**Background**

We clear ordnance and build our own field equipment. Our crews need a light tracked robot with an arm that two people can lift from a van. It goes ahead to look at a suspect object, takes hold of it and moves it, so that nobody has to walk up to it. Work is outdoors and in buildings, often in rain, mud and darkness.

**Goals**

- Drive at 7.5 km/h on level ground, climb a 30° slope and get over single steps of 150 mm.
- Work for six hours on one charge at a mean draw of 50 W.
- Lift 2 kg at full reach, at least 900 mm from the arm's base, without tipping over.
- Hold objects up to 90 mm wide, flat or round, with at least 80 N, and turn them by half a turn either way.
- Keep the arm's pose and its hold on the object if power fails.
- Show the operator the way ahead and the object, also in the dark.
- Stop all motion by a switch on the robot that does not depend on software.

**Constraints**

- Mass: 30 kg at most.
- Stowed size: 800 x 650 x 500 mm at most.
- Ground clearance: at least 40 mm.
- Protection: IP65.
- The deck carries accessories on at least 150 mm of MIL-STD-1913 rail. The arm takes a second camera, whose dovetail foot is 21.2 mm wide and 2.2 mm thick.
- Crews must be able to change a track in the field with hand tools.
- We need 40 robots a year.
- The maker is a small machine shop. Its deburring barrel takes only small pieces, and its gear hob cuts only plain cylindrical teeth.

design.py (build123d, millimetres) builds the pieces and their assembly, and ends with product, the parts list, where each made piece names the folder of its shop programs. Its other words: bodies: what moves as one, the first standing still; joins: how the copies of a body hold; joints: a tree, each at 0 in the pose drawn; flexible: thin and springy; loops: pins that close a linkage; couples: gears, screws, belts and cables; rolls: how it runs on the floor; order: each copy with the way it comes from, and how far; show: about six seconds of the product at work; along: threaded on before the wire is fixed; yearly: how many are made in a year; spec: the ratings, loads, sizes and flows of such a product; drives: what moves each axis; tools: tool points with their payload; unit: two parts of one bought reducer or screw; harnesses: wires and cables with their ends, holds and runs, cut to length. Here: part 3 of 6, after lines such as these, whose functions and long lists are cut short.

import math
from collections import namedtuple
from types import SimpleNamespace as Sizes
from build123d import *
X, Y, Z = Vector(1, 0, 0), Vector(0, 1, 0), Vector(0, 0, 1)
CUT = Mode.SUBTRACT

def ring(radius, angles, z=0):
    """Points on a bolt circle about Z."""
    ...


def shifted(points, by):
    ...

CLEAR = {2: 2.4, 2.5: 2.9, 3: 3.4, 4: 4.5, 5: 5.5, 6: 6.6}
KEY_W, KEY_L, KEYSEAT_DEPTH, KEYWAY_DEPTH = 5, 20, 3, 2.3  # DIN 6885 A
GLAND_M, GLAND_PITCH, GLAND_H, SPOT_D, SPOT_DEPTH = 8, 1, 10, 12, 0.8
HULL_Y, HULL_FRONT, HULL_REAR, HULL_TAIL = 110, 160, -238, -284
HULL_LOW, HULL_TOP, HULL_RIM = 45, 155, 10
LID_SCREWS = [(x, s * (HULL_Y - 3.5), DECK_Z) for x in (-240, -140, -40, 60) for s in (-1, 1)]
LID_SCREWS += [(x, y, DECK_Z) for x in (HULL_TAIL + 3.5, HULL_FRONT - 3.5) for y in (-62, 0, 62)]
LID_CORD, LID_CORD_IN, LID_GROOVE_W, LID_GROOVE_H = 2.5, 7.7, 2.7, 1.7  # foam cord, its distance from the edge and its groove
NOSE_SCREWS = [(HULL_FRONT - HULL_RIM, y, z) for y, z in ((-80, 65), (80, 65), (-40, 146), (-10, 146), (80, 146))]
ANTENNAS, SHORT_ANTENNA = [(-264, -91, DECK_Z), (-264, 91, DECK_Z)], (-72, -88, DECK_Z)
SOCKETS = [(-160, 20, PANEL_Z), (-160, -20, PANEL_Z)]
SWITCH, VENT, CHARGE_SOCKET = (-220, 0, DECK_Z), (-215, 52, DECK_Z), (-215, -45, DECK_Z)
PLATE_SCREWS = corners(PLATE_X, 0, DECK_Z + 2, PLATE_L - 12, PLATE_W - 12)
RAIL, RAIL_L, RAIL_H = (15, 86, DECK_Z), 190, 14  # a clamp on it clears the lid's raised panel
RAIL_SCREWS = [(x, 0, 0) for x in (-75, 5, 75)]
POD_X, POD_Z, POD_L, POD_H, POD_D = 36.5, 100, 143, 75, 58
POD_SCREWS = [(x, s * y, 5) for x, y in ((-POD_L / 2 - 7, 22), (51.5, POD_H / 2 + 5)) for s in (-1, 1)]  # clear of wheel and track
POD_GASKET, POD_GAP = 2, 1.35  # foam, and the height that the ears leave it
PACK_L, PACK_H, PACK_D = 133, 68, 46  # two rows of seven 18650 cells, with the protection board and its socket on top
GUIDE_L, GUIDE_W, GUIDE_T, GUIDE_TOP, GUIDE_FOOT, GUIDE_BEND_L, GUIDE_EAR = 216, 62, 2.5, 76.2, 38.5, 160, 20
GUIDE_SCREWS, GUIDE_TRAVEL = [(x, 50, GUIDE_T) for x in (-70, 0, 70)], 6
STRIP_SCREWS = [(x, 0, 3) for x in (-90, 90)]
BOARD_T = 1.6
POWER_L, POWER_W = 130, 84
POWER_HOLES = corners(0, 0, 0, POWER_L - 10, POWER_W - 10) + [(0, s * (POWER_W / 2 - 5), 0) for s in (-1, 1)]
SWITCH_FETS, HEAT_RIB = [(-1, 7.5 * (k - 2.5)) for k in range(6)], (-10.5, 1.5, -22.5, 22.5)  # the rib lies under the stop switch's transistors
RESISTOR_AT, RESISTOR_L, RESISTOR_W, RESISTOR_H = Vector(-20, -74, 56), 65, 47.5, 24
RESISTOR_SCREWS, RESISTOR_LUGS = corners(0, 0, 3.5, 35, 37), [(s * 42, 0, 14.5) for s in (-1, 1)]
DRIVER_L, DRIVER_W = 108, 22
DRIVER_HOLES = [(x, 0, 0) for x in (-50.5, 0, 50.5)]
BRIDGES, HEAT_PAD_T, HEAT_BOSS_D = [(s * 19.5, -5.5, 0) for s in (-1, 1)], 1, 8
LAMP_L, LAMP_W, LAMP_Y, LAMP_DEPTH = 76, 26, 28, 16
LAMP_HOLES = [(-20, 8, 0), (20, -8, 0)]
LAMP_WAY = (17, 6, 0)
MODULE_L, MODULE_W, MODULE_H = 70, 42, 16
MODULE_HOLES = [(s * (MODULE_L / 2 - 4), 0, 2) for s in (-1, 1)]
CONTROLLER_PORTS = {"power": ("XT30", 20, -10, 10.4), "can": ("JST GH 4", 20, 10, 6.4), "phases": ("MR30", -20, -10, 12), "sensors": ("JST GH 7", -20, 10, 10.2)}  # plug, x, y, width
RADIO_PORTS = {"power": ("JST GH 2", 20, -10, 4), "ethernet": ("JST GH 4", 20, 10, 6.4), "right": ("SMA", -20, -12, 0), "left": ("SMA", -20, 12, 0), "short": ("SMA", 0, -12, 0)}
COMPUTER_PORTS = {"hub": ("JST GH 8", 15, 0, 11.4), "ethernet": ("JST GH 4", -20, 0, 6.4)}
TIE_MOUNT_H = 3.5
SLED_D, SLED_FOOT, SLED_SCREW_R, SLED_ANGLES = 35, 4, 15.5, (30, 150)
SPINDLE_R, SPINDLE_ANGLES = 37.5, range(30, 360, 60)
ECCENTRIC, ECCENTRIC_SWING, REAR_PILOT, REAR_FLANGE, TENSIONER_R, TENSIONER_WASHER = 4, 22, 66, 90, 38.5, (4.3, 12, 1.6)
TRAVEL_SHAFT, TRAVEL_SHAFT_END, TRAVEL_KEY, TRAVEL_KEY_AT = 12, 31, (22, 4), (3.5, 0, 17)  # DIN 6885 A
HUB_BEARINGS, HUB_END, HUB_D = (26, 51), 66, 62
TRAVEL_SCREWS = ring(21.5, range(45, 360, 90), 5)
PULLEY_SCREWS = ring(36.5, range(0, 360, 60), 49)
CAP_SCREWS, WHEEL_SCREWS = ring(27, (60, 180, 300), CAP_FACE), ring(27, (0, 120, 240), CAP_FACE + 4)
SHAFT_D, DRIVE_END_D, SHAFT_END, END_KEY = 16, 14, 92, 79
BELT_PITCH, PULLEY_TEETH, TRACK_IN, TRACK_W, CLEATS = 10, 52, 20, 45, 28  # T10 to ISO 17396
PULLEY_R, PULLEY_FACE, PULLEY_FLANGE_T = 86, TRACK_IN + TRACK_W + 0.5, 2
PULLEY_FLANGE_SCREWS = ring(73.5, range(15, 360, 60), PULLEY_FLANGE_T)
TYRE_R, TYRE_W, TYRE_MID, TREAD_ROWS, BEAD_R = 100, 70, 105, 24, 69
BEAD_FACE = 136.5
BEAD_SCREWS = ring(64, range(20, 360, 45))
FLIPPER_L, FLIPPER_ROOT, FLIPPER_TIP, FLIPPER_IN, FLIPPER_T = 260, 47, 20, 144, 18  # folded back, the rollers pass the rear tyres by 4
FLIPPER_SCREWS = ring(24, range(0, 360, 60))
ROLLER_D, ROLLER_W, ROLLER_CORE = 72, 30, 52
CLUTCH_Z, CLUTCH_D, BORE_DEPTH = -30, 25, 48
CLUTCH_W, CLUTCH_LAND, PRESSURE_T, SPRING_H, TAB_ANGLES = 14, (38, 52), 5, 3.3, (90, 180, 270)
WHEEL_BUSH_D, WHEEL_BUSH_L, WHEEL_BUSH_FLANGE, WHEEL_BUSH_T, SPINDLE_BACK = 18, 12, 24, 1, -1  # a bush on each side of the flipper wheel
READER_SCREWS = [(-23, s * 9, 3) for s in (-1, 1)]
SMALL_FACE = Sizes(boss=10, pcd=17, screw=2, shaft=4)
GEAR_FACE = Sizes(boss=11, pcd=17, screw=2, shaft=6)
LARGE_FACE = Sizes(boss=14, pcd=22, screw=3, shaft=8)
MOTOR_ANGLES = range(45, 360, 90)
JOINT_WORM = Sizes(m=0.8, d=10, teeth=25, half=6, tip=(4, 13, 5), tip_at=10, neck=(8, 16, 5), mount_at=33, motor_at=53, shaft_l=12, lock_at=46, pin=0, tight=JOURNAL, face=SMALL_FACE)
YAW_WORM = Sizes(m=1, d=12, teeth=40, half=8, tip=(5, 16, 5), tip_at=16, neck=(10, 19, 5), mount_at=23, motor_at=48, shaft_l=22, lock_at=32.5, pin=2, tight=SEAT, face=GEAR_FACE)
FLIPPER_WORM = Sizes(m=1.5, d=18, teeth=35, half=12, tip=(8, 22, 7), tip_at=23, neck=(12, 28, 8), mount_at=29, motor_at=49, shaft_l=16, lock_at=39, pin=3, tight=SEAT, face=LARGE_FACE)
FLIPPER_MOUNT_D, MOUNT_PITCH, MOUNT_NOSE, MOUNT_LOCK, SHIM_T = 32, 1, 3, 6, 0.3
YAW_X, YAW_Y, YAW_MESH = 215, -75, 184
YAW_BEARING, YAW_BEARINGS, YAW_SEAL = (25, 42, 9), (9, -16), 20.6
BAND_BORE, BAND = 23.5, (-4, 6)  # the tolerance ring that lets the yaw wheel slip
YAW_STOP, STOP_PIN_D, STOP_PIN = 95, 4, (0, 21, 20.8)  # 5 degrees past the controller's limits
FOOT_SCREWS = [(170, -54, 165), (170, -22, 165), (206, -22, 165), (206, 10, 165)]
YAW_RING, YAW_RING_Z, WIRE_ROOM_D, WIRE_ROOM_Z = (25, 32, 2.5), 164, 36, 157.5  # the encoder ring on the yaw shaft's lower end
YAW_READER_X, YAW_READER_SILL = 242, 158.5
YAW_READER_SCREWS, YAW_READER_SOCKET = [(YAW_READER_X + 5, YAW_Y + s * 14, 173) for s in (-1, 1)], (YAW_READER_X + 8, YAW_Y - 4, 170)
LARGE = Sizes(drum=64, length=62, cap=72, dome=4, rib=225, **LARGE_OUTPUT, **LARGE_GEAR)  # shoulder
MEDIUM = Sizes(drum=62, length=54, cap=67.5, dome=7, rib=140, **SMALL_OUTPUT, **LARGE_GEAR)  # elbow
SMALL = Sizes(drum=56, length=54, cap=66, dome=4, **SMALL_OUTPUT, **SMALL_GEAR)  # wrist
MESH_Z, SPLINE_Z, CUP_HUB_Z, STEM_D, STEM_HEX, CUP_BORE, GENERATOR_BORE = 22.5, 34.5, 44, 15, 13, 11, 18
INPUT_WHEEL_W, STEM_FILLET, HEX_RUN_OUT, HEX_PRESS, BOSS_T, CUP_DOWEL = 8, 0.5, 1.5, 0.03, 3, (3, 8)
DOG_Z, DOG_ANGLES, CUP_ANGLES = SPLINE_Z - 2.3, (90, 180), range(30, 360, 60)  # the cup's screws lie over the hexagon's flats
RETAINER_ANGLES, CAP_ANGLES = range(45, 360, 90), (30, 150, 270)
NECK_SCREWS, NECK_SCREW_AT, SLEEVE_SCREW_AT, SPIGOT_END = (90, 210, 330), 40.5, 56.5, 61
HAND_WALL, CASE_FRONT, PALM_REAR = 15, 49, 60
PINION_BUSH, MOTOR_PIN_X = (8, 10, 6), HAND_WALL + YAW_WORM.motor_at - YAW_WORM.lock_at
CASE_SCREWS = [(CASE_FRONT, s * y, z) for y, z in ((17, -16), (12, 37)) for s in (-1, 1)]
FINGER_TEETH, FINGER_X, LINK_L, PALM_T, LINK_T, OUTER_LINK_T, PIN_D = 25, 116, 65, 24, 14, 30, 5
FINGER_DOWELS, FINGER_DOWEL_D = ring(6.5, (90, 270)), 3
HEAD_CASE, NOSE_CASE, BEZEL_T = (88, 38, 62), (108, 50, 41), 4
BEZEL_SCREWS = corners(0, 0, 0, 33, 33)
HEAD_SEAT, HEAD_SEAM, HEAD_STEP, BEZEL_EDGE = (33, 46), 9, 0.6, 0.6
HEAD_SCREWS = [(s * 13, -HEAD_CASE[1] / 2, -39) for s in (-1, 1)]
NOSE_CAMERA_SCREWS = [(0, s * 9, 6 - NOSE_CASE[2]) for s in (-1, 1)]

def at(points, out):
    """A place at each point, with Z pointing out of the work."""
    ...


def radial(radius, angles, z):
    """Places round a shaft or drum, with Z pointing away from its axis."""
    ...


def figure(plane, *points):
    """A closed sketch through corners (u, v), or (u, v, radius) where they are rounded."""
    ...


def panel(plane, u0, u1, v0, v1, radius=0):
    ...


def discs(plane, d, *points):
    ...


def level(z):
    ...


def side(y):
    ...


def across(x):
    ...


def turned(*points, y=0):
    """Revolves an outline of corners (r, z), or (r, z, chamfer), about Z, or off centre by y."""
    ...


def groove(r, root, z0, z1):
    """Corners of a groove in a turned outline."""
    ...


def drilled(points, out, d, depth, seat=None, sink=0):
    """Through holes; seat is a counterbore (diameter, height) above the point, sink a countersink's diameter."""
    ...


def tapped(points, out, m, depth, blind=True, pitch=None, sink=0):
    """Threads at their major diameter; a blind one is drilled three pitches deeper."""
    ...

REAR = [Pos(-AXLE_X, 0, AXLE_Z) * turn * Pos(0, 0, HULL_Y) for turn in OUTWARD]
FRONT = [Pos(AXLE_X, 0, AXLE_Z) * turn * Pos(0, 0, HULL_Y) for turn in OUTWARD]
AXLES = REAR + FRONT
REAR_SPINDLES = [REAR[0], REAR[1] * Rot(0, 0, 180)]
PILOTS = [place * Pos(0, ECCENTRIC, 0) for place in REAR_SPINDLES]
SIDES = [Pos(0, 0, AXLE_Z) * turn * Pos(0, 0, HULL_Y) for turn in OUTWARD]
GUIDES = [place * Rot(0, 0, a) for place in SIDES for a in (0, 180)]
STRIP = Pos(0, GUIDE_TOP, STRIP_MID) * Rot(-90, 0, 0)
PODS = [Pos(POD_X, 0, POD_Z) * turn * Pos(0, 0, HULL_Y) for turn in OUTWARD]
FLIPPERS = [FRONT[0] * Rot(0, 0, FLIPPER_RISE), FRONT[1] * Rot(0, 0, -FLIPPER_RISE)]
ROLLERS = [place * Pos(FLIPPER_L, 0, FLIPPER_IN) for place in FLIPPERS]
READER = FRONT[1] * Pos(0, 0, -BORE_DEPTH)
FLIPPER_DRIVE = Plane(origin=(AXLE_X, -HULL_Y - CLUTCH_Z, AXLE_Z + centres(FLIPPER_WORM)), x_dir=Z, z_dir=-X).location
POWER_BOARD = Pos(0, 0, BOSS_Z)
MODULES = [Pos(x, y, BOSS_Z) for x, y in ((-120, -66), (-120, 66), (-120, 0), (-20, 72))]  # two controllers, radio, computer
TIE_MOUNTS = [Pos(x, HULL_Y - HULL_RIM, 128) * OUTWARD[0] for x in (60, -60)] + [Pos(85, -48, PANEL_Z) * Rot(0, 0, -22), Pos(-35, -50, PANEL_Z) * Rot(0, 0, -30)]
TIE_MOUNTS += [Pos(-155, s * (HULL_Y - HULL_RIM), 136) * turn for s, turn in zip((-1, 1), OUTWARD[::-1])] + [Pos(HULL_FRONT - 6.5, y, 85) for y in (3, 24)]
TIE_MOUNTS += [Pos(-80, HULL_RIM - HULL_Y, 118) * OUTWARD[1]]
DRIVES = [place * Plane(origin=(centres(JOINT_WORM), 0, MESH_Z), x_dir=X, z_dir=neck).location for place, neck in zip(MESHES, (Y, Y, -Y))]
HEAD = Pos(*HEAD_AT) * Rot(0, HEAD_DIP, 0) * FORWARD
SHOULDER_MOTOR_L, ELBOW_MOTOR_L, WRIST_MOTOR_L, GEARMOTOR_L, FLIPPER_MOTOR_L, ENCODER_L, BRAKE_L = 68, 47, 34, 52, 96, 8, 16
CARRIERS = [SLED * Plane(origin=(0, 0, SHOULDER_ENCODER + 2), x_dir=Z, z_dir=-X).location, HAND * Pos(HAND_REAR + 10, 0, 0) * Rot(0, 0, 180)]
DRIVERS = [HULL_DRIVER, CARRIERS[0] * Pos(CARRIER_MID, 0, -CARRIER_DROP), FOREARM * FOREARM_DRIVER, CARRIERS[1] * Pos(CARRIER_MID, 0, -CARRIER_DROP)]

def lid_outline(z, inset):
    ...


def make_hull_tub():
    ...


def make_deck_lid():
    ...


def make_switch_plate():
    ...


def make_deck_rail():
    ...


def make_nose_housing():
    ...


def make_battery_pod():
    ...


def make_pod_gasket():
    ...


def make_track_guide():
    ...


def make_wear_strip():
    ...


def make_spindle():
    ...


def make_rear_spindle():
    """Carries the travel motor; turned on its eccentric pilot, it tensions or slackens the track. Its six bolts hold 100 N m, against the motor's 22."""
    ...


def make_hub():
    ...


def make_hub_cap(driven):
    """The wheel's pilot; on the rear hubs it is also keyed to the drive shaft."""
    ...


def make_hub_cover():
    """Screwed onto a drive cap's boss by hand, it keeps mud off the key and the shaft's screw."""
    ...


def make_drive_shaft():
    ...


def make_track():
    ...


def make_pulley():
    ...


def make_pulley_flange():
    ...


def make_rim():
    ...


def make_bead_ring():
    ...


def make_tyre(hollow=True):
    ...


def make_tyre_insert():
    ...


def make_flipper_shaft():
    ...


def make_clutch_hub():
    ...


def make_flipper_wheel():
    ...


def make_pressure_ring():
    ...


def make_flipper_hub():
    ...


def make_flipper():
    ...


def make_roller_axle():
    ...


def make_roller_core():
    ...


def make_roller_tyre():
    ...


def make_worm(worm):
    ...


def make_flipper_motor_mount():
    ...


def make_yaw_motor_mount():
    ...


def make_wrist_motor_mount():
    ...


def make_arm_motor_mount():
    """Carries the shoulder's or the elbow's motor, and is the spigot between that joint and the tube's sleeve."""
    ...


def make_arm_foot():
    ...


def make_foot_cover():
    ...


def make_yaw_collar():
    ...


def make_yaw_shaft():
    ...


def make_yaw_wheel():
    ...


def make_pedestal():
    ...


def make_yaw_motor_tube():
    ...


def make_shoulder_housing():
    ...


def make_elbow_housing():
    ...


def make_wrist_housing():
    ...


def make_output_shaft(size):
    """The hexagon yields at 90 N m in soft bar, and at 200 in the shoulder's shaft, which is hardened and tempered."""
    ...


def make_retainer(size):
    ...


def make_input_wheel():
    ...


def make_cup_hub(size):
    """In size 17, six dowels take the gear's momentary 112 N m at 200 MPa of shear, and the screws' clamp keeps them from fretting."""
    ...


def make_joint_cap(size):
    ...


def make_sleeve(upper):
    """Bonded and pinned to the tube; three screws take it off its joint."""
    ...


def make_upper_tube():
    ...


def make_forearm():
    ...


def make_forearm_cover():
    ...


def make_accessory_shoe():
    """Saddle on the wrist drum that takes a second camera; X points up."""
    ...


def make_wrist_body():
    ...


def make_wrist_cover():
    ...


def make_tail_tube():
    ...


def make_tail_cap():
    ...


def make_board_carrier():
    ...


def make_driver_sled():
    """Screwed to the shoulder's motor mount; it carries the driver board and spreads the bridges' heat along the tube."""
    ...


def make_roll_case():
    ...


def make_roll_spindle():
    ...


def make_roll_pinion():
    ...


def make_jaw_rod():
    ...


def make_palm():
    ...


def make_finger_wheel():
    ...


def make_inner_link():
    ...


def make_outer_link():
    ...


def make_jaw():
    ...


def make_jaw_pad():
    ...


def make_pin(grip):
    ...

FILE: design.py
# ======== Boards


def make_board(outline, holes, d):
    with BuildPart() as board:
        extrude(outline - discs(level(0), d, *holes), BOARD_T)
    return board.part


def make_power_board():
    return make_board(panel(level(0), -POWER_L / 2, POWER_L / 2, -POWER_W / 2, POWER_W / 2, 3), POWER_HOLES, 3.2)


def make_driver_board():
    return make_board(panel(level(0), -DRIVER_L / 2, DRIVER_L / 2, -DRIVER_W / 2, DRIVER_W / 2, 3), DRIVER_HOLES, 2.4)


def make_lamp_board():
    return make_board(stadium(0, LAMP_L, LAMP_W) - discs(level(0), 8, LAMP_WAY), LAMP_HOLES, 2.4)


# ======== Cameras


def stadium(z, length, width):
    return panel(level(z), -length / 2, length / 2, -width / 2, width / 2, width / 2)


def make_camera_case(size):
    def well(wall):
        return [(-40.5, -15.5, 15), (-22.5, -15.5, 5.5), (-17, wall), (15, wall, 5.5), (17, -4, 2.5), (23.5, -4, 2.5), (25, -17, 5.5), (40.5, -9, 11)]

    def opposite(half):
        return [(-u, -v, *radius) for u, v, *radius in half]

    length, width, depth = size
    with BuildPart() as case:
        extrude(stadium(0, length, width), -depth)
        if size is HEAD_CASE:
            extrude(stadium(-depth, length + 1, width + 1) - stadium(-depth, length - 2 * HEAD_STEP, width - 2 * HEAD_STEP), HEAD_SEAM, mode=CUT)  # the back's seam
            fillet(case.edges().group_by(Axis.Z)[0], 5)
        else:
            fillet(case.edges().group_by(Axis.Z)[-1], 3)
        # room for the board, and the cable well between its two posts
        flat = -LAMP_W / 2 - 1
        room = [(-41, -16, 15.5), (-22, -16, 6), (-19, flat), (19, flat), (22, -16, 6), (41, -16, 15.5)]
        extrude(figure(level(0), *room, *opposite(room)), -LAMP_DEPTH, Z, mode=CUT)
        extrude(figure(level(0), *well(flat + 3 * (size is HEAD_CASE)), *opposite(well(flat))), 6 - depth, Z, mode=CUT)
        tapped(shifted(LAMP_HOLES, -Z * LAMP_DEPTH), Z, 2, 5.5)
        tapped(BEZEL_SCREWS, Z, 2, 5)
        if size is HEAD_CASE:
            tapped(HEAD_SCREWS, -Y, 3, 4.8)
            tapped([(0, 0, -depth)], -Z, GLAND_M, 6, blind=False, pitch=GLAND_PITCH)
        else:
            drilled(NOSE_CAMERA_SCREWS, Z, CLEAR[4], 6)
            drilled([(0, 0, 6 - depth)], Z, 8.5, 6)
    return case.part


def make_camera_bezel():
    with BuildPart() as bezel:
        extrude(stadium(0, *HEAD_CASE[:2]), BEZEL_T)
        chamfer(bezel.edges().group_by(Axis.Z)[-1], BEZEL_EDGE)
        extrude(stadium(0, LAMP_L + 1.8, LAMP_W + 1.8), -1.5)
        for d, spots in ((26, [(0, 0)]), (19, [(-LAMP_Y, 0), (LAMP_Y, 0)])):
            extrude(discs(level(BEZEL_T), d + 0.4, *spots), -3, mode=CUT)
            extrude(discs(level(BEZEL_T), d - 4, *spots), -6, mode=CUT)
        drilled(shifted(BEZEL_SCREWS, Z * BEZEL_T), Z, CLEAR[2], BEZEL_T)
    return bezel.part


def make_camera_bracket():
    def under(back, drop):
        point = (HEAD * Pos(0, -HEAD_CASE[1] / 2 - drop, -back)).position
        return point.X, point.Z

    front, rear = HEAD_SEAT
    with BuildPart() as bracket:
        extrude(panel(across(CASE_FRONT), -17, 17, 19, 42), 4)
        extrude(figure(side(0), (CASE_FRONT, 19), (72, 19, 4), under(front, 4), under(rear, 4), (63, 24, 3.2), (CASE_FRONT + 4, 24, 3.2), (CASE_FRONT + 4, 30), (CASE_FRONT, 30)), 8, both=True)
        extrude(figure(side(0), under(front, 4), under(front, 0), under(rear, 0), under(rear, 4)), 17, both=True)
        drilled(shifted(CASE_SCREWS[2:], X * 4), X, CLEAR[3], 4)
        drilled([HEAD * p for p in at(shifted(HEAD_SCREWS, -Y * 4), -Y)], None, CLEAR[3], 4)
    return bracket.part


# ======== Bought parts


def make_screw(kind, m, length):
    """ISO 4762 cap, ISO 7380 button, ISO 10642 countersunk or ISO 4026 set screw."""
    cap = {2: 3.8, 2.5: 4.5, 3: 5.5, 4: 7, 5: 8.5, 6: 10}[m] / 2
    button = min(1.9 * m, 10.5) / 2
    head, key = {"cap": ([(m / 2, 0), (cap, 0), (cap, m, 0.1 * m), (0, m)], 0.8 * m),
                 "button": ([(m / 2, 0), (button, 0), (button, 0.08 * m), (0.8 * button, 0.33 * m), (0.42 * m, 0.55 * m), (0, 0.55 * m)], 0.62 * m),
                 "sunk": ([(m / 2, -0.615 * m), (1.115 * m, 0), (0, 0)], 0.62 * m),
                 "set": ([(m / 2, 0), (0, 0)], 0.5 * m)}[kind]
    with BuildPart() as screw:
        turned((0, -length), (m / 2, -length, 0.12 * m), *head)
        with BuildSketch(level(head[-1][1])):
            RegularPolygon(key / 2, 6, major_radius=False)
        extrude(amount=-(0.55 if kind == "cap" else 0.39) * m, mode=CUT)
    return screw.part


def make_hex_bolt(m, length, flats, height):
    with BuildPart() as bolt:  # ISO 4017
        turned((0, -length), (m / 2, -length, 0.12 * m), (m / 2, 0), (0.6 * flats, 0), (0.6 * flats, height, 0.11 * flats), (0, height))
        with BuildSketch(level(-length)):
            RegularPolygon(flats / 2, 6, major_radius=False)
        extrude(amount=length + height, mode=Mode.INTERSECT)
    return bolt.part


def make_tapping_screw(d, length, head, height):
    with BuildPart() as screw:
        turned((0, -length), (0.2, -length), (d / 2, 0.8 * d - length), (d / 2, 0), (head / 2, 0), (head / 2, 0.58 * height), (head / 3, height), (0, height))
        with Locations((0, 0, height)):
            Box(d, 0.5, 1.05 * height, mode=CUT)
            Box(0.5, d, 1.05 * height, mode=CUT)
    return screw.part


def make_lock_nut():
    with BuildPart() as nut:
        with BuildSketch():
            RegularPolygon(2.75, 6, major_radius=False)
            Circle(1.5, mode=CUT)
        extrude(amount=2.4)
        turned((1.5, 2.4), (2.6, 2.4), (2.6, 4, 0.4), (1.5, 4))
    return nut.part


def make_ring(bore, outside, width):
    """Washer, bush, spring pin, lip seal, needle bearing or encoder ring; with no bore, a window or a dowel."""
    with BuildPart() as part:
        turned((bore / 2, 0), (outside / 2, 0, 0.2), (outside / 2, width, 0.2), (bore / 2, width))
    return part.part


def make_wheel_bush():
    bore, r, end = SHAFT_D / 2 + 0.03, WHEEL_BUSH_D / 2, WHEEL_BUSH_T - WHEEL_BUSH_L
    with BuildPart() as bush:
        turned((bore, end), (r, end, 0.3), (r, 0), (WHEEL_BUSH_FLANGE / 2, 0), (WHEEL_BUSH_FLANGE / 2, WHEEL_BUSH_T), (bore, WHEEL_BUSH_T, 0.5))
    return bush.part


def make_shim():
    with BuildPart() as shim:  # picked to take up the play of the jaw worm's bearings
        extrude(discs(level(0), YAW_WORM.neck[1]) - discs(level(0), 15), SHIM_T)
    return shim.part


def make_tolerance_ring():
    with BuildPart() as band:
        extrude(discs(level(BAND[0]), 25.07) - discs(level(BAND[0]), BAND_BORE - 0.03) - panel(level(BAND[0]), 0, 20, -0.5, 0.5), BAND[1] - BAND[0])
    return band.part


def make_heat_pad(*outline):
    with BuildPart() as pad:
        extrude(panel(level(0), *outline), HEAT_PAD_T)
    return pad.part


def make_brake_resistor():
    foot, (reach, _, lug) = RESISTOR_SCREWS[0][2], RESISTOR_LUGS[1]
    half = [(RESISTOR_W / 2, 0), (RESISTOR_W / 2, foot), (13.5, foot), *[p for z in (8, 13, 18) for p in groove(13.5, 11.5, z, z + 2.5)], (13.5, RESISTOR_H)]
    with BuildPart() as resistor:
        extrude(figure(across(0), *half, *[(-u, v) for u, v in half[::-1]]), RESISTOR_L / 2, both=True)
        extrude(discs(across(0), 16, (0, RESISTOR_H / 2)), RESISTOR_L / 2 + 1.5, both=True)
        extrude(panel(side(0), -reach - 2, reach + 2, RESISTOR_H - lug, lug), 0.5, both=True)
        drilled(RESISTOR_SCREWS, Z, CLEAR[4], foot)
    return resistor.part


def make_inner_ring(bore, outside, width):
    with BuildPart() as inner:
        r = (bore + 0.32 * (outside - bore)) / 2
        turned((bore / 2, 0), (r, 0), (r, width), (bore / 2, width))
    return inner.part


def make_outer_ring(bore, outside, width):
    seal, land = (bore + 0.32 * (outside - bore)) / 2 + 0.05, (bore + 0.75 * (outside - bore)) / 2
    with BuildPart() as outer:
        turned((seal, 0.3), (land, 0.3), (land, 0), (outside / 2, 0), (outside / 2, width), (land, width), (land, width - 0.3), (seal, width - 0.3))
    return outer.part


def make_crossed_ring(bore, outside, width, outer):
    p, h, c = (bore + outside) / 4 - 0.15, 3 * 0.707, width / 2
    with BuildPart() as race:
        if outer:
            turned((p + 0.25, 0), (outside / 2, 0, 0.4), *groove(outside / 2, outside / 2 - 0.4, c - 0.16, c + 0.16), (outside / 2, width, 0.4), (p + 0.25, width), (p + 0.25, c + h), (p + 0.25 + h, c), (p + 0.25, c - h))
        else:
            turned((bore / 2, 0, 0.4), (p - 0.25, 0), (p - 0.25, c - h), (p, c - h), (p + h, c), (p, c + h), (p - 0.25, c + h), (p - 0.25, width), (bore / 2, width, 0.4))
    return race.part


def make_circlip(d):
    """DIN 471, sprung into its groove."""
    root, thickness, lug, back, gap = {20: (19, 1.2, 4, 2.6, 3.6), 25: (23.9, 1.2, 4.4, 3, 4.2), 30: (28.6, 1.5, 5, 3.5, 4.2)}[d]
    inner, eye = root / 2, gap / 2 + 2
    with BuildPart() as clip:
        with BuildSketch() as flat:
            with Locations((0, 0.2 * back)):
                Circle(inner + 0.8 * back)
            with Locations((-eye, -0.6 * inner), (eye, -0.6 * inner)):
                Rectangle(4, inner + lug, align=(Align.CENTER, Align.MAX))
            Circle(inner + lug, mode=Mode.INTERSECT)
            Circle(inner, mode=CUT)
            Rectangle(gap, inner + 2 * lug, align=(Align.CENTER, Align.MAX), mode=CUT)
            fillet(flat.vertices(), 0.15 * back)
            down = math.sqrt((inner + lug - 2) ** 2 - eye**2)
            with Locations((-eye, -down), (eye, -down)):
                Circle(1, mode=CUT)
        extrude(amount=thickness)
    return clip.part


def make_e_clip():
    with BuildPart() as clip:
        extrude(discs(level(0), 9) - discs(level(0), 4) - figure(level(0), (0, -1.6), (9, -3.2), (9, 3.2), (0, 1.6)), 0.7)
    return clip.part


def make_o_ring(bore, cord):
    with BuildPart() as seal:
        Torus((bore + cord) / 2, cord / 2)
    return seal.part


def make_lid_seal():
    path = lid_outline(HULL_TOP - LID_GROOVE_H / 2, LID_CORD_IN).wire()
    with BuildPart() as seal:
        sweep(discs(Plane(origin=path @ 0, z_dir=path % 0), LID_CORD), path)
    return seal.part

def make_key(length, width=KEY_W):
    with BuildPart() as key:
        extrude(panel(Plane(origin=(0, 0, 0), x_dir=Z, z_dir=X), -length / 2, length / 2, -width / 2, width / 2, width / 2), width)
    return key.part


def make_disc_spring():
    with BuildPart() as spring:  # DIN 2093 A 50, 4.1 high when free; at 11.7 kN the greased clutch (friction 0.10 to 0.12) slips at 53 to 64 N m
        turned((12.7, SPRING_H - 3), (25, 0), (25, 3), (12.7, SPRING_H))
    return spring.part


def make_ring_nut():
    with BuildPart() as nut:
        turned((CLUTCH_D / 2, 0), (16, 0), (19, 1.5), (19, 7, 0.5), (CLUTCH_D / 2, 7))
        with PolarLocations(19, 4):
            Box(4, 5, 20, mode=CUT)
    return nut.part


def make_motor(face, d, length, gear=0):
    """A motor or gearmotor, its face on z = 0 and its case toward +Z."""
    with BuildPart() as motor:
        seam = groove(d / 2, d / 2 - 0.4, gear, gear + 0.6) if gear else ()
        turned((face.shaft / 2 + 0.05, -2), (face.boss / 2, -2, 0.3), (face.boss / 2, 0), (d / 2, 0, 0.4), *seam, (d / 2, length, 0.4), (0, length), (0, 6), (face.shaft / 2 + 0.05, 6))
        extrude(discs(level(0), face.screw, *ring(face.pcd / 2, MOTOR_ANGLES)), 4, mode=CUT)
    return motor.part


def make_motor_shaft(d, length):
    with BuildPart() as shaft:
        turned((0, -length), (d / 2 - 0.01, -length, 0.3), (d / 2 - 0.01, 6), (0, 6))
        extrude(panel(level(-length), d / 2 - 0.5, d, -d, d), length - 4, mode=CUT)
    return shaft.part


def make_gear_shaft(worm):
    """A gearmotor's shaft with a cross hole, whose play keeps the worm's thrust off the gearhead."""
    r = worm.face.shaft / 2 - 0.01
    with BuildPart() as shaft:
        turned((0, -worm.shaft_l), (r, -worm.shaft_l, 0.3), (r, 6), (0, 6))
        drilled([(r, 0, worm.lock_at - worm.motor_at)], X, worm.pin + 0.2, 2 * r)
    return shaft.part


def make_motor_brake(d):
    with BuildPart() as brake:
        turned((0, 0), (d / 2, 0, 0.4), *groove(d / 2, d / 2 - 1, 4, 5), (d / 2, BRAKE_L, 0.4), (0, BRAKE_L))
    return brake.part


def make_encoder(d):
    with BuildPart() as encoder:
        turned((0, 0), (d / 2, 0), (d / 2, ENCODER_L, 1), (0, ENCODER_L))
    return encoder.part


def make_travel_motor():
    with BuildPart() as motor:
        turned((0, -83), (30, -83, 1), (30, -47, 1), (26, -47), (26, -1, 0.5), (10.97, -1), (10.97, 2, 0.3), (TRAVEL_SHAFT / 2 + 0.05, 2), (TRAVEL_SHAFT / 2 + 0.05, -8), (0, -8))
        extrude(discs(level(-1), 4, *TRAVEL_SCREWS), -8, mode=CUT)
    return motor.part


def make_travel_motor_shaft():
    r, key = TRAVEL_SHAFT / 2 - 0.01, make_key(*TRAVEL_KEY)
    with BuildPart() as shaft:
        turned((0, -8), (r, -8), (r, TRAVEL_SHAFT_END, 0.5), (0, TRAVEL_SHAFT_END))
        with Locations(TRAVEL_KEY_AT):
            add(key, mode=CUT)
    return shaft.part


def make_travel_brake():
    with BuildPart() as brake:
        turned((0, -101), (22, -101, 1), *groove(22, 19, -90, -88), (22, -83), (0, -83))
    return brake.part


def make_circular_spline(size):
    with BuildPart() as spline:
        turned((size.pd / 2 + 0.05, 0), (size.od / 2 - 0.01, 0, 0.4), (size.od / 2 - 0.01, size.w, 0.4), (size.pd / 2 + 0.05, size.w))
        with PolarLocations(size.od / 2 - 3, size.holes):
            Hole(1.75)
    return spline.part


def make_flexspline(size):
    r, end = size.pd / 2 - 0.15, size.w + size.cup
    with BuildPart() as cup:
        turned((r - 0.7, 0), (r, 0), (r, size.w), (r - 0.2, size.w + 1), (r - 0.2, end - 0.3, 1.5), (size.boss / 2, end - 0.3), (size.boss / 2, end), (CUP_BORE / 2, end), (CUP_BORE / 2, end - BOSS_T),
               (size.boss / 2, end - BOSS_T), (size.boss / 2, end - 0.8), (r - 0.7, end - 0.8, 1.3))
        with PolarLocations(size.boss_r, len(CUP_ANGLES), CUP_ANGLES[0]):
            Hole(CLEAR[size.cup_screw] / 2)
        if size.dowels:
            extrude(discs(level(end), CUP_DOWEL[0], *size.dowels), -BOSS_T, mode=CUT)
    return cup.part


def make_wave_generator(size):
    r, race, bore = size.pd / 2 - 0.9, 0.41 * size.pd, GENERATOR_BORE / 2
    with BuildPart() as plug:
        turned((bore, -4.5), (bore + 3, -4.5), (bore + 3, 0), (r, 0), (r, size.w - 0.3), (race + 1, size.w - 0.3), (race + 1, size.w - 1.5), (race - 1, size.w - 1.5), (race - 1, size.w - 0.3), (bore, size.w - 0.3))
        tapped(radial(bore + 3, DOG_ANGLES, DOG_Z - SPLINE_Z), None, 3, 3.5, blind=False)
    return plug.part


def make_reader():
    with BuildPart() as reader:
        extrude(panel(level(0), -28, -18, -13, 13, 2), 3)
        extrude(panel(level(0), -28, -16.5, -5.5, 5.5), 11)
        drilled(READER_SCREWS, Z, CLEAR[3], 3)
    return reader.part


def make_yaw_reader():
    seat, thickness = across(YAW_READER_X), YAW_READER_SCREWS[0][0] - YAW_READER_X
    x, y, z = YAW_READER_SOCKET
    with BuildPart() as reader:  # its head stands 0.5 off the ring, and its wires pass under it
        extrude(panel(seat, YAW_Y - 18, YAW_Y + 18, YAW_RING_Z, 178, 4), thickness)
        extrude(panel(seat, y - 6, y, z - 6, z + 6), x + 3.2 - YAW_READER_X)
        extrude(panel(seat, YAW_Y - 4, YAW_Y + 4, YAW_RING_Z, YAW_RING_Z + YAW_RING[2]), YAW_X + YAW_RING[1] / 2 + 0.5 - YAW_READER_X)
        drilled(YAW_READER_SCREWS, X, CLEAR[3], thickness)
    return reader.part


def make_module(ports):
    """Case of a controller, the radio or the computer, on a base plate with two ears."""
    with BuildPart() as module:
        extrude(panel(level(0), -MODULE_L / 2, MODULE_L / 2, -MODULE_W / 2, MODULE_W / 2, 3), 2)
        extrude(panel(level(0), 8 - MODULE_L / 2, MODULE_L / 2 - 8, -MODULE_W / 2, MODULE_W / 2, 2), MODULE_H)
        drilled(MODULE_HOLES, Z, CLEAR[3], 2)
        for _, x, y, width in ports.values():
            extrude(panel(level(MODULE_H), x - 2.8, x + 2.8, y - width / 2, y + width / 2) if width else discs(level(MODULE_H), 8.2, (x, y)) - discs(level(MODULE_H), 6.3, (x, y)), -6, mode=CUT)
    return module.part


def make_tie_mount():
    with BuildPart() as mount:
        extrude(panel(level(0), -6.5, 6.5, -6.5, 6.5, 1.5), 1)
        extrude(panel(level(1), -4, 4, -3, 3), TIE_MOUNT_H - 1)
        extrude(panel(level(1), -1.6, 1.6, -3, 3), 1.4, mode=CUT)
    return mount.part


def make_grommet():
    with BuildPart() as grommet:
        turned((7, -2), (11.2, -2, 1), (11.2, 0), (10, 0), (10, 2.5), (12.5, 2.5), (12.5, 4.5, 1), (7, 4.5))
    return grommet.part


def make_battery():
    with BuildPart() as pack:
        extrude(panel(side(0), -PACK_L / 2, PACK_L / 2, -PACK_D, 0, 9), PACK_H / 2, both=True)
        extrude(panel(level(-PACK_D), -5.2, 5.2, -2.8, 2.8), 6, mode=CUT)  # XT30 socket
    return pack.part


def make_antenna(height, base, whip, ribs=()):
    r = base / 2 - 1.5
    with BuildPart() as antenna:
        turned((0, -8), (6, -8), (6, 0), (base / 2, 0), (base / 2, 14, 1), (r, 16), *[p for z in ribs for p in groove(r, r - 1.5, z, z + 2.5)], (r, 44, 2), (whip / 2 + 1.5, 47),
               (whip / 2 + 1.5, 72), (whip / 2, 76), (whip / 2 - 1, height - 12), (whip / 2 - 0.5, height - 10), (whip / 2 - 0.5, height, 1), (0, height))
    return antenna.part


def make_gland():
    with BuildPart() as gland:
        turned((2.5, -3, 0.6), (GLAND_M / 2, -3), (GLAND_M / 2, 0), (4.8, 0), (4.8, GLAND_H, 1.5), (2.5, GLAND_H))
        with BuildSketch():
            RegularPolygon(5, 6, major_radius=False)
            Circle(4, mode=CUT)
        extrude(amount=3)
    return gland.part


def make_panel_part(thread, below, head, above):
    """Socket, vent or switch that screws into the deck."""
    with BuildPart() as part:
        turned((0, -below), (thread / 2, -below, 0.5), (thread / 2, 0), (head / 2, 0), (head / 2, 3, 0.6), (thread / 2, 3), (thread / 2, above, 0.6), (0, above))
    return part.part


def make_socket_cap():
    with BuildPart() as cap:
        turned((6, 3.5), (8, 3.5, 0.5), (8, 14, 1), (0, 14), (0, 11), (6, 11))
    return cap.part


def make_rotary_switch():
    with BuildPart() as switch:
        add(make_panel_part(16, 18, 21, 11))
        with Locations((0, -7, 11), (0, 7, 11)):
            Box(20, 10, 14, mode=CUT)
    return switch.part


def make_angled_plug():
    with BuildPart() as plug:
        turned((6, 3.5), (8, 3.5, 0.5), (8, 14, 0.5), (7, 14), (7, 30, 2), (0, 30), (0, 11), (6, 11))
        extrude(discs(across(0), 11, (0, 22)), 26)
    return plug.part


def make_wing_screw():
    with BuildPart() as screw:
        turned((0, -8), (2.5, -8, 0.5), (2.5, 0), (5.5, 0), (4.5, 7), (0, 7))
        extrude(figure(side(0), (-4, 1), (4, 1), (14, 9, 2), (11, 15, 2), (0, 6), (-11, 15, 2), (-14, 9, 2)), 1.2, both=True)
    return screw.part


def make_camera_module():
    with BuildPart() as camera:
        extrude(panel(level(0), -9, 9, -9, 9, 1), 4)
        turned((0, 4), (7, 4), (7, 10), (8.5, 10), (8.5, 14.5, 0.5), (5, 14.5), (4, 13.5), (0, 14))
    return camera.part


# ======== Assembly


def each(places, *more):
    """Every combination of places, one within the other."""
    return [place * inner for place in places for inner in each(*more)] if more else places


def tip_seat(worm):
    return Pos(0, 0, -worm.tip_at - worm.tip[2])


def neck_seat(worm):
    return Pos(0, 0, worm.mount_at - worm.neck[2])


def lock(worm):
    """The set screw that bears on the motor shaft's flat."""
    return radial(worm.face.shaft / 2 + 2.5, [0], worm.lock_at)[0]


def cross_pin(length, z):
    return radial(-length / 2, [0], z)[0]


def face_screws(worm):
    return at(ring(worm.face.pcd / 2, MOTOR_ANGLES, worm.motor_at - 13), -Z)


def cap_screws(size):
    return radial(size.drum / 2, CAP_ANGLES, size.length - 3.3)


def spline_screws(size, angles):
    return at(ring(size.od / 2 - 3, angles, SPLINE_Z + size.w), Z)


if __name__ == "__main__":
    hull_tub = make_hull_tub()
    deck_lid = make_deck_lid()
    switch_plate = make_switch_plate()
    button_m3x6 = make_screw("button", 3, 6)
    lid_seal = make_lid_seal()
    button_m3x8 = make_screw("button", 3, 8)
    nose_housing = make_nose_housing()
    cap_m5x20 = make_screw("cap", 5, 20)
    deck_rail = make_deck_rail()
    button_m4x8 = make_screw("button", 4, 8)
    battery_pod = make_battery_pod()
    pod_gasket = make_pod_gasket()
    cap_m4x10 = make_screw("cap", 4, 10)
    battery = make_battery()
    track_guide = make_track_guide()
    wear_strip = make_wear_strip()
    sunk_m3x10 = make_screw("sunk", 3, 10)
    strip_nut = make_lock_nut()
    antenna = make_antenna(270, 22, 9)
    short_antenna = make_antenna(208, 24, 6, ribs=range(19, 40, 6))
    deck_socket = make_panel_part(12, 10, 17, 11)
    deck_plug = make_angled_plug()
    socket_cap = make_socket_cap()
    stop_switch = make_rotary_switch()
    vent = make_panel_part(12, 7, 16, 6)
    power_board = make_power_board()
    driver_board = make_driver_board()
    cap_m2x6 = make_screw("cap", 2, 6)
    carrier_screw = make_tapping_screw(2.2, 6.5, 4.2, 1.8)
    driver_sled = make_driver_sled()
    cap_m2x10 = make_screw("cap", 2, 10)
    heat_pad = make_heat_pad(-3, 3, -3, 3, 1)
    power_heat_pad = make_heat_pad(*HEAT_RIB, 3)
    brake_resistor = make_brake_resistor()
    board_carrier = make_board_carrier()
    travel_controller = make_module(CONTROLLER_PORTS)
    radio = make_module(RADIO_PORTS)
    computer = make_module(COMPUTER_PORTS)
    tie_mount = make_tie_mount()
    grommet = make_grommet()
    spindle = make_spindle()
    rear_spindle = make_rear_spindle()
    spindle_o_ring = make_o_ring(61.5, 1.5)
    rear_spindle_o_ring = make_o_ring(63.5, 1.5)
    tensioner_washer = make_ring(*TENSIONER_WASHER)
    tensioner_bolt = make_hex_bolt(4, 12, 7, 2.8)
    wheel_bush = make_wheel_bush()
    needle_bearing = make_ring(SHAFT_D + 0.04, 22, 12)
    flipper_bush = make_ring(SHAFT_D + 0.06, 22, 12)
    shaft_seal = make_ring(SHAFT_D - 0.6, 22, 4)
    hub_bearing_inner = make_inner_ring(30, 42, 7)
    hub_bearing_outer = make_outer_ring(30, 42, 7)
    hub_circlip = make_circlip(30)
    hub = make_hub()
    drive_cap = make_hub_cap(driven=True)
    pilot_cap = make_hub_cap(driven=False)
    hub_cover = make_hub_cover()
    travel_motor = make_travel_motor()
    travel_motor_shaft = make_travel_motor_shaft()
    travel_brake = make_travel_brake()
    cap_m4x12 = make_screw("cap", 4, 12)
    drive_shaft = make_drive_shaft()
    travel_key = make_key(*TRAVEL_KEY)
    drive_key = make_key(KEY_L)
    shaft_washer = make_ring(5.5, 18, 2)
    cap_m5x12 = make_screw("cap", 5, 12)
    pulley = make_pulley()
    pulley_flange = make_pulley_flange()
    pulley_flange_screw = make_tapping_screw(2.9, 9.5, 5.6, 2.4)
    button_m4x10 = make_screw("button", 4, 10)
    track = make_track()
    rim = make_rim()
    wheel_washer = make_ring(5.3, 10, 1)
    tyre_insert = make_tyre_insert()
    tyre = make_tyre()
    bead_ring = make_bead_ring()
    button_m3x10 = make_screw("button", 3, 10)
    flipper_shaft = make_flipper_shaft()
    clutch_hub = make_clutch_hub()
    flipper_wheel = make_flipper_wheel()
    pressure_ring = make_pressure_ring()
    disc_spring = make_disc_spring()
    ring_nut = make_ring_nut()
    flipper_encoder_ring = make_ring(SHAFT_D, 32, 10)
    flipper_encoder_reader = make_reader()
    cap_m3x8 = make_screw("cap", 3, 8)
    flipper_hub = make_flipper_hub()
    flipper = make_flipper()
    button_m5x12 = make_screw("button", 5, 12)
    roller_axle = make_roller_axle()
    axle_washer = make_ring(6.4, 18, 1.6)
    button_m6x20 = make_screw("button", 6, 20)
    roller_core = make_roller_core()
    roller_tyre = make_roller_tyre()
    flipper_worm = make_worm(FLIPPER_WORM)
    flipper_tip_bearing_inner = make_inner_ring(*FLIPPER_WORM.tip)
    flipper_tip_bearing_outer = make_outer_ring(*FLIPPER_WORM.tip)
    flipper_neck_bearing_inner = make_inner_ring(*FLIPPER_WORM.neck)
    flipper_neck_bearing_outer = make_outer_ring(*FLIPPER_WORM.neck)
    flipper_motor_mount = make_flipper_motor_mount()
    set_m4x12 = make_screw("set", 4, 12)
    flipper_motor = make_motor(LARGE_FACE, 32, FLIPPER_MOTOR_L, gear=36)
    flipper_motor_shaft = make_gear_shaft(FLIPPER_WORM)
    flipper_worm_pin = make_ring(1.8, FLIPPER_WORM.pin, 12)
    encoder_30 = make_encoder(30)
    cap_m3x16 = make_screw("cap", 3, 16)
    arm_foot = make_arm_foot()
    foot_cover = make_foot_cover()
    yaw_encoder_ring = make_ring(*YAW_RING)
    yaw_encoder_reader = make_yaw_reader()
    cap_m6x20 = make_screw("cap", 6, 20)
    foot_dowel = make_ring(0, 5, 12)
    yaw_collar = make_yaw_collar()
    yaw_shaft = make_yaw_shaft()
    yaw_o_ring = make_o_ring(26.4, 1.5)
    yaw_bearing_inner = make_inner_ring(*YAW_BEARING)
    yaw_bearing_outer = make_outer_ring(*YAW_BEARING)
    yaw_tolerance_ring = make_tolerance_ring()
    yaw_stop_pin = make_ring(0, STOP_PIN_D, 8)
    yaw_wheel = make_yaw_wheel()
    yaw_circlip = make_circlip(25)
    worm = make_worm(YAW_WORM)
    worm_tip_bearing_inner = make_inner_ring(*YAW_WORM.tip)
    worm_tip_bearing_outer = make_outer_ring(*YAW_WORM.tip)
    worm_neck_bearing_inner = make_inner_ring(*YAW_WORM.neck)
    worm_neck_bearing_outer = make_outer_ring(*YAW_WORM.neck)
    yaw_motor_mount = make_yaw_motor_mount()
    yaw_motor = make_motor(GEAR_FACE, 22, GEARMOTOR_L, gear=26)
    yaw_motor_shaft = make_gear_shaft(YAW_WORM)
    worm_pin = make_ring(1.2, YAW_WORM.pin, 10)
    encoder_22 = make_encoder(22)
    cap_m2x16 = make_screw("cap", 2, 16)
    yaw_motor_tube = make_yaw_motor_tube()
    sunk_m3x8 = make_screw("sunk", 3, 8)
    pedestal = make_pedestal()
    cap_m4x8 = make_screw("cap", 4, 8)
    shoulder_housing = make_shoulder_housing()
    elbow_housing = make_elbow_housing()
    wrist_housing = make_wrist_housing()
    large_output_shaft = make_output_shaft(LARGE)
    large_shaft_o_ring = make_o_ring(29.8, 1)
    large_retainer = make_retainer(LARGE)
    button_m2_5x6 = make_screw("button", 2.5, 6)
    large_output_bearing_inner = make_crossed_ring(*LARGE.bearing, outer=False)
    large_output_bearing_outer = make_crossed_ring(*LARGE.bearing, outer=True)
    large_circular_spline = make_circular_spline(LARGE)
    large_flexspline = make_flexspline(LARGE)
    large_wave_generator = make_wave_generator(LARGE)
    large_cup_hub = make_cup_hub(LARGE)
    button_m5x10 = make_screw("button", 5, 10)
    cup_dowel = make_ring(0, *CUP_DOWEL)
    large_cap_o_ring = make_o_ring(58.4, 1)
    small_output_shaft = make_output_shaft(SMALL)
    small_shaft_o_ring = make_o_ring(24.8, 1)
    small_retainer = make_retainer(SMALL)
    small_output_bearing_inner = make_crossed_ring(*SMALL.bearing, outer=False)
    small_output_bearing_outer = make_crossed_ring(*SMALL.bearing, outer=True)
    small_circlip = make_circlip(20)
    small_circular_spline = make_circular_spline(SMALL)
    small_flexspline = make_flexspline(SMALL)
    small_wave_generator = make_wave_generator(SMALL)
    small_cup_hub = make_cup_hub(SMALL)
    small_cap_o_ring = make_o_ring(48.4, 1)
    button_m2_5x8 = make_screw("button", 2.5, 8)
    shoulder_cap = make_joint_cap(LARGE)
    elbow_cap = make_joint_cap(MEDIUM)
    wrist_cap = make_joint_cap(SMALL)
    cap_m3x10 = make_screw("cap", 3, 10)
    input_wheel = make_input_wheel()
    set_m3x4 = make_screw("set", 3, 4)
    joint_worm = make_worm(JOINT_WORM)
    joint_tip_bearing_inner = make_inner_ring(*JOINT_WORM.tip)
    joint_tip_bearing_outer = make_outer_ring(*JOINT_WORM.tip)
    joint_neck_bearing_inner = make_inner_ring(*JOINT_WORM.neck)
    joint_neck_bearing_outer = make_outer_ring(*JOINT_WORM.neck)
    set_m3x3 = make_screw("set", 3, 3)
    shoulder_motor = make_motor(SMALL_FACE, 26, SHOULDER_MOTOR_L)
    shoulder_motor_shaft = make_motor_shaft(4, JOINT_WORM.shaft_l)
    encoder_24 = make_encoder(24)
    shoulder_motor_brake = make_motor_brake(26)
    elbow_motor_brake = make_motor_brake(22)
    elbow_motor = make_motor(SMALL_FACE, 22, ELBOW_MOTOR_L)
    wrist_motor = make_motor(SMALL_FACE, 22, WRIST_MOTOR_L)
    arm_motor_mount = make_arm_motor_mount()
    lower_sleeve = make_sleeve(upper=False)
    upper_sleeve = make_sleeve(upper=True)
    sunk_m4x10 = make_screw("sunk", 4, 10)
    upper_tube = make_upper_tube()
    forearm = make_forearm()
    forearm_cover = make_forearm_cover()
    wrist_motor_mount = make_wrist_motor_mount()
    sunk_m3x12 = make_screw("sunk", 3, 12)
    accessory_shoe = make_accessory_shoe()
    wing_screw = make_wing_screw()
    button_m4x12 = make_screw("button", 4, 12)
    button_m4x16 = make_screw("button", 4, 16)
    wrist_body = make_wrist_body()
    wrist_cover = make_wrist_cover()
    tail_tube = make_tail_tube()
    tail_cap = make_tail_cap()
    roll_motor = make_motor(GEAR_FACE, 22, GEARMOTOR_L, gear=30)
    pinion_pin = make_ring(1.2, YAW_WORM.pin, 12)
    pinion_bush = make_ring(*PINION_BUSH)
    jaw_shim = make_shim()
    roll_pinion = make_roll_pinion()
    jaw_rod = make_jaw_rod()
    roll_spindle = make_roll_spindle()
    roll_bearing_inner = make_inner_ring(20, 32, 7)
    roll_bearing_outer = make_outer_ring(20, 32, 7)
    roll_o_ring = make_o_ring(18.8, 1)
    roll_case = make_roll_case()
    cap_m3x25 = make_screw("cap", 3, 25)
    cap_m3x30 = make_screw("cap", 3, 30)
    palm = make_palm()
    finger_wheel = make_finger_wheel()
    inner_link = make_inner_link()
    finger_dowel = make_ring(1.8, FINGER_DOWEL_D, LINK_T)
    outer_link = make_outer_link()
    jaw = make_jaw()
    jaw_pad = make_jaw_pad()
    short_pin = make_pin(PALM_T)
    long_pin = make_pin(OUTER_LINK_T)
    short_pin_clip = make_e_clip()
    camera_bracket = make_camera_bracket()
    head_camera_case = make_camera_case(HEAD_CASE)
    nose_camera_case = make_camera_case(NOSE_CASE)
    lamp_board = make_lamp_board()
    camera_module = make_camera_module()
    camera_bezel = make_camera_bezel()
    lens_window = make_ring(0, 26, 2)
    lamp_window = make_ring(0, 19, 2)
    cap_m2x8 = make_screw("cap", 2, 8)
    gland = make_gland()
    assembly = Compound(children=[
        Pos() * hull_tub,  # Hull tub-1
        Pos() * deck_lid,  # Deck lid-1
        Pos() * switch_plate,  # Switch plate-1
        *[place * button_m3x6 for place in at(PLATE_SCREWS, Z)],  # Switch plate screw
        Pos() * lid_seal,  # Lid seal-1
        *[place * button_m3x8 for place in at(LID_SCREWS, Z)],  # Lid screw
        Pos() * nose_housing,  # Nose housing-1
        *[place * cap_m5x20 for place in at(NOSE_SCREWS, -X)],  # Nose screw
        Pos(RAIL) * deck_rail,  # Deck rail-1
        *[place * button_m4x8 for place in at(shifted(RAIL_SCREWS, Vector(*RAIL[:2], HULL_TOP)), -Z)],  # Rail screw
        *[place * battery_pod for place in PODS],  # Battery pod
        *[place * pod_gasket for place in each(PODS, [Pos(0, 0, POD_GAP - POD_GASKET)])],  # Pod gasket
        *[place * cap_m4x10 for place in each(PODS, at(POD_SCREWS, Z))],  # Pod screw
        *[place * battery for place in each(PODS, [Pos(0, 0, POD_D - 4)])],  # Battery
        *[place * track_guide for place in GUIDES],  # Track guide
        *[place * button_m4x8 for place in each(GUIDES, at(GUIDE_SCREWS, Z))],  # Guide screw
        *[place * wear_strip for place in each(GUIDES, [STRIP])],  # Wear strip
        *[place * sunk_m3x10 for place in each(GUIDES, [STRIP], at(STRIP_SCREWS, Z))],  # Strip screw
        *[place * strip_nut for place in each(GUIDES, [STRIP], at(shifted(STRIP_SCREWS, -Z * (3 + GUIDE_T)), -Z))],  # Strip nut
        *[place * antenna for place in at(ANTENNAS, Z)],  # Antenna
        Pos(SHORT_ANTENNA) * short_antenna,  # Short antenna-1
        Pos(SOCKETS[0]) * deck_socket,  # Deck socket-1
        Pos(SOCKETS[1]) * deck_socket,  # Yaw socket-1
        Pos(CHARGE_SOCKET) * deck_socket,  # Charge socket-1
        Pos(CHARGE_SOCKET) * socket_cap,  # Charge socket cap-1
        Pos(SOCKETS[0]) * deck_plug,  # Deck plug-1
        Pos(SOCKETS[1]) * deck_plug,  # Yaw plug-1
        Pos(SWITCH) * stop_switch,  # Stop switch-1
        Pos(VENT) * vent,  # Vent-1
        POWER_BOARD * power_board,  # Power board-1
        *[place * button_m3x8 for place in each([POWER_BOARD], at(shifted(POWER_HOLES, Z * BOARD_T), Z))],  # Power board screw
        *[place * driver_board for place in DRIVERS],  # Driver board
        *[place * cap_m2x6 for place in each(DRIVERS[:3], at(shifted(DRIVER_HOLES, Z * BOARD_T), Z))],  # Driver screw
        *[place * carrier_screw for place in each(DRIVERS[3:], at(shifted(DRIVER_HOLES, Z * BOARD_T), Z))],  # Carrier screw
        CARRIERS[1] * board_carrier,  # Board carrier-1
        CARRIERS[0] * driver_sled,  # Driver sled-1
        *[place * cap_m2x10 for place in each(DRIVES[:1], at(ring(SLED_SCREW_R, SLED_ANGLES, SPIGOT_END + SLED_FOOT), Z))],  # Sled screw
        *[place * heat_pad for place in each(DRIVERS[:2], at(shifted(BRIDGES, -Z * HEAT_PAD_T), Z))],  # Thermal pad
        POWER_BOARD * Pos(0, 0, -HEAT_PAD_T) * power_heat_pad,  # Power thermal pad-1
        Pos(RESISTOR_AT) * brake_resistor,  # Brake resistor-1
        *[place * cap_m4x8 for place in at(shifted(RESISTOR_SCREWS, RESISTOR_AT), Z)],  # Resistor screw
        *[place * travel_controller for place in MODULES[:2]],  # Travel controller
        MODULES[2] * radio,  # Radio-1
        MODULES[3] * computer,  # Computer-1
        *[place * tie_mount for place in TIE_MOUNTS],  # Tie mount
        *[place * grommet for place in each(PODS, [Pos(0, 0, -HULL_RIM)])],  # Grommet
        *[place * button_m3x8 for place in each(MODULES, at(MODULE_HOLES, Z))],  # Module screw
        *[place * spindle for place in FRONT],  # Spindle
        *[place * rear_spindle for place in REAR_SPINDLES],  # Rear spindle
        *[place * cap_m4x10 for place in each(FRONT, at(ring(SPINDLE_R, SPINDLE_ANGLES, 5), Z))],  # Spindle screw
        *[place * spindle_o_ring for place in each(FRONT, [Pos(0, 0, -3)])],  # Spindle O-ring
        *[place * tensioner_washer for place in each(PILOTS, at(ring(TENSIONER_R, SPINDLE_ANGLES, 5), Z))],  # Tensioner washer
        *[place * tensioner_bolt for place in each(PILOTS, at(ring(TENSIONER_R, SPINDLE_ANGLES, 5 + TENSIONER_WASHER[2]), Z))],  # Tensioner bolt
        *[place * rear_spindle_o_ring for place in each(PILOTS, [Pos(0, 0, -3)])],  # Rear spindle O-ring
        *[place * wheel_bush for place in each(FRONT[:1], at([(0, 0, -BORE_DEPTH)], Z) + at([(0, 0, SPINDLE_BACK)], -Z))],  # Flipper wheel bush
        *[place * needle_bearing for place in each(REAR, [Pos(0, 0, 46)])],  # Needle bearing
        *[place * flipper_bush for place in each(FRONT, [Pos(0, 0, 46)])],  # Flipper bush
        *[place * shaft_seal for place in each(AXLES, [Pos(0, 0, 58.5)])],  # Shaft seal
        *[place * hub_bearing_inner for place in each(AXLES, [Pos(0, 0, z) for z in HUB_BEARINGS])],  # Hub bearing inner
        *[place * hub_bearing_outer for place in each(AXLES, [Pos(0, 0, z) for z in HUB_BEARINGS])],  # Hub bearing outer
        *[place * hub_circlip for place in each(AXLES, [Pos(0, 0, HUB_BEARINGS[1] + 7)])],  # Hub circlip
        *[place * hub for place in AXLES],  # Hub
        *[place * drive_cap for place in REAR],  # Drive cap
        *[place * pilot_cap for place in FRONT],  # Pilot cap
        *[place * hub_cover for place in REAR],  # Hub cover
        *[place * sunk_m3x10 for place in each(AXLES, at(CAP_SCREWS, Z))],  # Hub cap screw
        *[place * travel_motor for place in REAR],  # Travel motor
        *[place * travel_motor_shaft for place in REAR],  # Travel motor shaft
        *[place * travel_brake for place in REAR],  # Travel brake
        *[place * cap_m4x12 for place in each(REAR, at(TRAVEL_SCREWS, Z))],  # Travel motor screw
        *[place * drive_shaft for place in REAR],  # Drive shaft
        *[place * travel_key for place in each(REAR, [Pos(TRAVEL_KEY_AT)])],  # Travel motor key
        *[place * drive_key for place in each(REAR, [Pos(DRIVE_END_D / 2 - 3, 0, END_KEY)])],  # Drive key
        *[place * shaft_washer for place in each(AXLES, [Pos(0, 0, SHAFT_END)])],  # Shaft washer
        *[place * cap_m5x12 for place in each(AXLES, [Pos(0, 0, SHAFT_END + 2)])],  # Shaft screw
        *[place * pulley for place in AXLES],  # Pulley
        *[place * button_m4x10 for place in each(AXLES, at(PULLEY_SCREWS, Z))],  # Pulley screw
        *[place * pulley_flange for place in each(AXLES, [Pos(0, 0, PULLEY_FACE)])],  # Pulley flange

        *[place * pulley_flange_screw for place in each(AXLES, at(shifted(PULLEY_FLANGE_SCREWS, Z * PULLEY_FACE), Z))],  # Pulley flange screw
        *[place * track for place in each(SIDES, [Pos(0, 0, TRACK_IN)])],  # Track
        *[place * rim for place in AXLES],  # Rim
        *[place * wheel_washer for place in each(AXLES, at(WHEEL_SCREWS, Z))],  # Wheel washer
        *[place * cap_m5x20 for place in each(AXLES, at(shifted(WHEEL_SCREWS, Z), Z))],  # Wheel screw
        *[place * tyre_insert for place in each(AXLES, [Pos(0, 0, TYRE_MID - 2)])],  # Tyre insert
        *[place * tyre for place in each(AXLES, [Pos(0, 0, TYRE_MID)])],  # Tyre
        *[place * bead_ring for place in each(AXLES, [Pos(0, 0, BEAD_FACE)])],  # Bead ring
        *[place * button_m3x10 for place in each(AXLES, at(shifted(BEAD_SCREWS, Z * (BEAD_FACE + 3)), Z))],  # Bead screw
        FLIPPERS[0] * Pos(0, 0, -HULL_Y) * flipper_shaft,  # Flipper shaft-1
        *[place * drive_key for place in each(FLIPPERS, [Pos(SHAFT_D / 2 - 3, 0, END_KEY)])],  # Flipper key
        FLIPPERS[0] * Pos(SHAFT_D / 2 - 3, 0, CLUTCH_Z) * drive_key,  # Clutch key-1
        FLIPPERS[0] * clutch_hub,  # Clutch hub-1
        FRONT[0] * Pos(0, 0, CLUTCH_Z) * Rot(0, 0, 90) * flipper_wheel,  # Flipper wheel-1
        FLIPPERS[0] * Pos(0, 0, CLUTCH_Z + CLUTCH_W / 2) * pressure_ring,  # Pressure ring-1
        FLIPPERS[0] * Pos(0, 0, CLUTCH_Z + CLUTCH_W / 2 + PRESSURE_T) * disc_spring,  # Disc spring-1
        FLIPPERS[0] * Pos(0, 0, CLUTCH_Z + CLUTCH_W / 2 + PRESSURE_T + SPRING_H) * ring_nut,  # Ring nut-1
        READER * Pos(0, 0, 1) * flipper_encoder_ring,  # Flipper encoder ring-1
        READER * flipper_encoder_reader,  # Flipper encoder reader-1
        *[place * cap_m3x8 for place in each([READER], at(READER_SCREWS, Z))],  # Reader screw
        *[place * flipper_hub for place in FLIPPERS],  # Flipper hub
        *[place * flipper for place in each(FLIPPERS, [Pos(0, 0, FLIPPER_IN)])],  # Flipper
        *[place * button_m5x12 for place in each(FLIPPERS, at(shifted(FLIPPER_SCREWS, Z * (FLIPPER_IN + 5)), Z))],  # Flipper screw
        *[place * roller_axle for place in ROLLERS],  # Roller axle
        *[place * axle_washer for place in each(ROLLERS, [Pos(0, 0, FLIPPER_T)])],  # Axle washer
        *[place * button_m6x20 for place in each(ROLLERS, [Pos(0, 0, FLIPPER_T + 1.6)])],  # Axle screw
        *[place * roller_core for place in ROLLERS],  # Roller core
        *[place * roller_tyre for place in each(ROLLERS, [Pos(0, 0, -2 - ROLLER_W / 2)])],  # Roller tyre
        FLIPPER_DRIVE * flipper_worm,  # Flipper worm-1
        FLIPPER_DRIVE * tip_seat(FLIPPER_WORM) * flipper_tip_bearing_inner,  # Flipper tip bearing inner-1
        FLIPPER_DRIVE * tip_seat(FLIPPER_WORM) * flipper_tip_bearing_outer,  # Flipper tip bearing outer-1
        FLIPPER_DRIVE * neck_seat(FLIPPER_WORM) * flipper_neck_bearing_inner,  # Flipper neck bearing inner-1
        FLIPPER_DRIVE * neck_seat(FLIPPER_WORM) * flipper_neck_bearing_outer,  # Flipper neck bearing outer-1
        FLIPPER_DRIVE * flipper_motor_mount,  # Flipper motor mount-1
        FLIPPER_DRIVE * radial(FLIPPER_MOUNT_D / 2 + 12, [270], FLIPPER_WORM.mount_at + MOUNT_LOCK)[0] * set_m4x12,  # Flipper mount screw-1
        FLIPPER_DRIVE * cross_pin(12, FLIPPER_WORM.lock_at) * flipper_worm_pin,  # Flipper worm pin-1
        FLIPPER_DRIVE * Pos(0, 0, FLIPPER_WORM.motor_at) * flipper_motor,  # Flipper motor-1
        FLIPPER_DRIVE * Pos(0, 0, FLIPPER_WORM.motor_at) * flipper_motor_shaft,  # Flipper motor shaft-1
        FLIPPER_DRIVE * Pos(0, 0, FLIPPER_WORM.motor_at) * Pos(0, 0, FLIPPER_MOTOR_L) * encoder_30,  # Flipper motor encoder-1
        *[place * cap_m3x16 for place in each([FLIPPER_DRIVE], face_screws(FLIPPER_WORM))],  # Flipper motor screw
        Pos() * arm_foot,  # Arm foot-1
        *[place * cap_m6x20 for place in at(FOOT_SCREWS, Z)],  # Foot screw
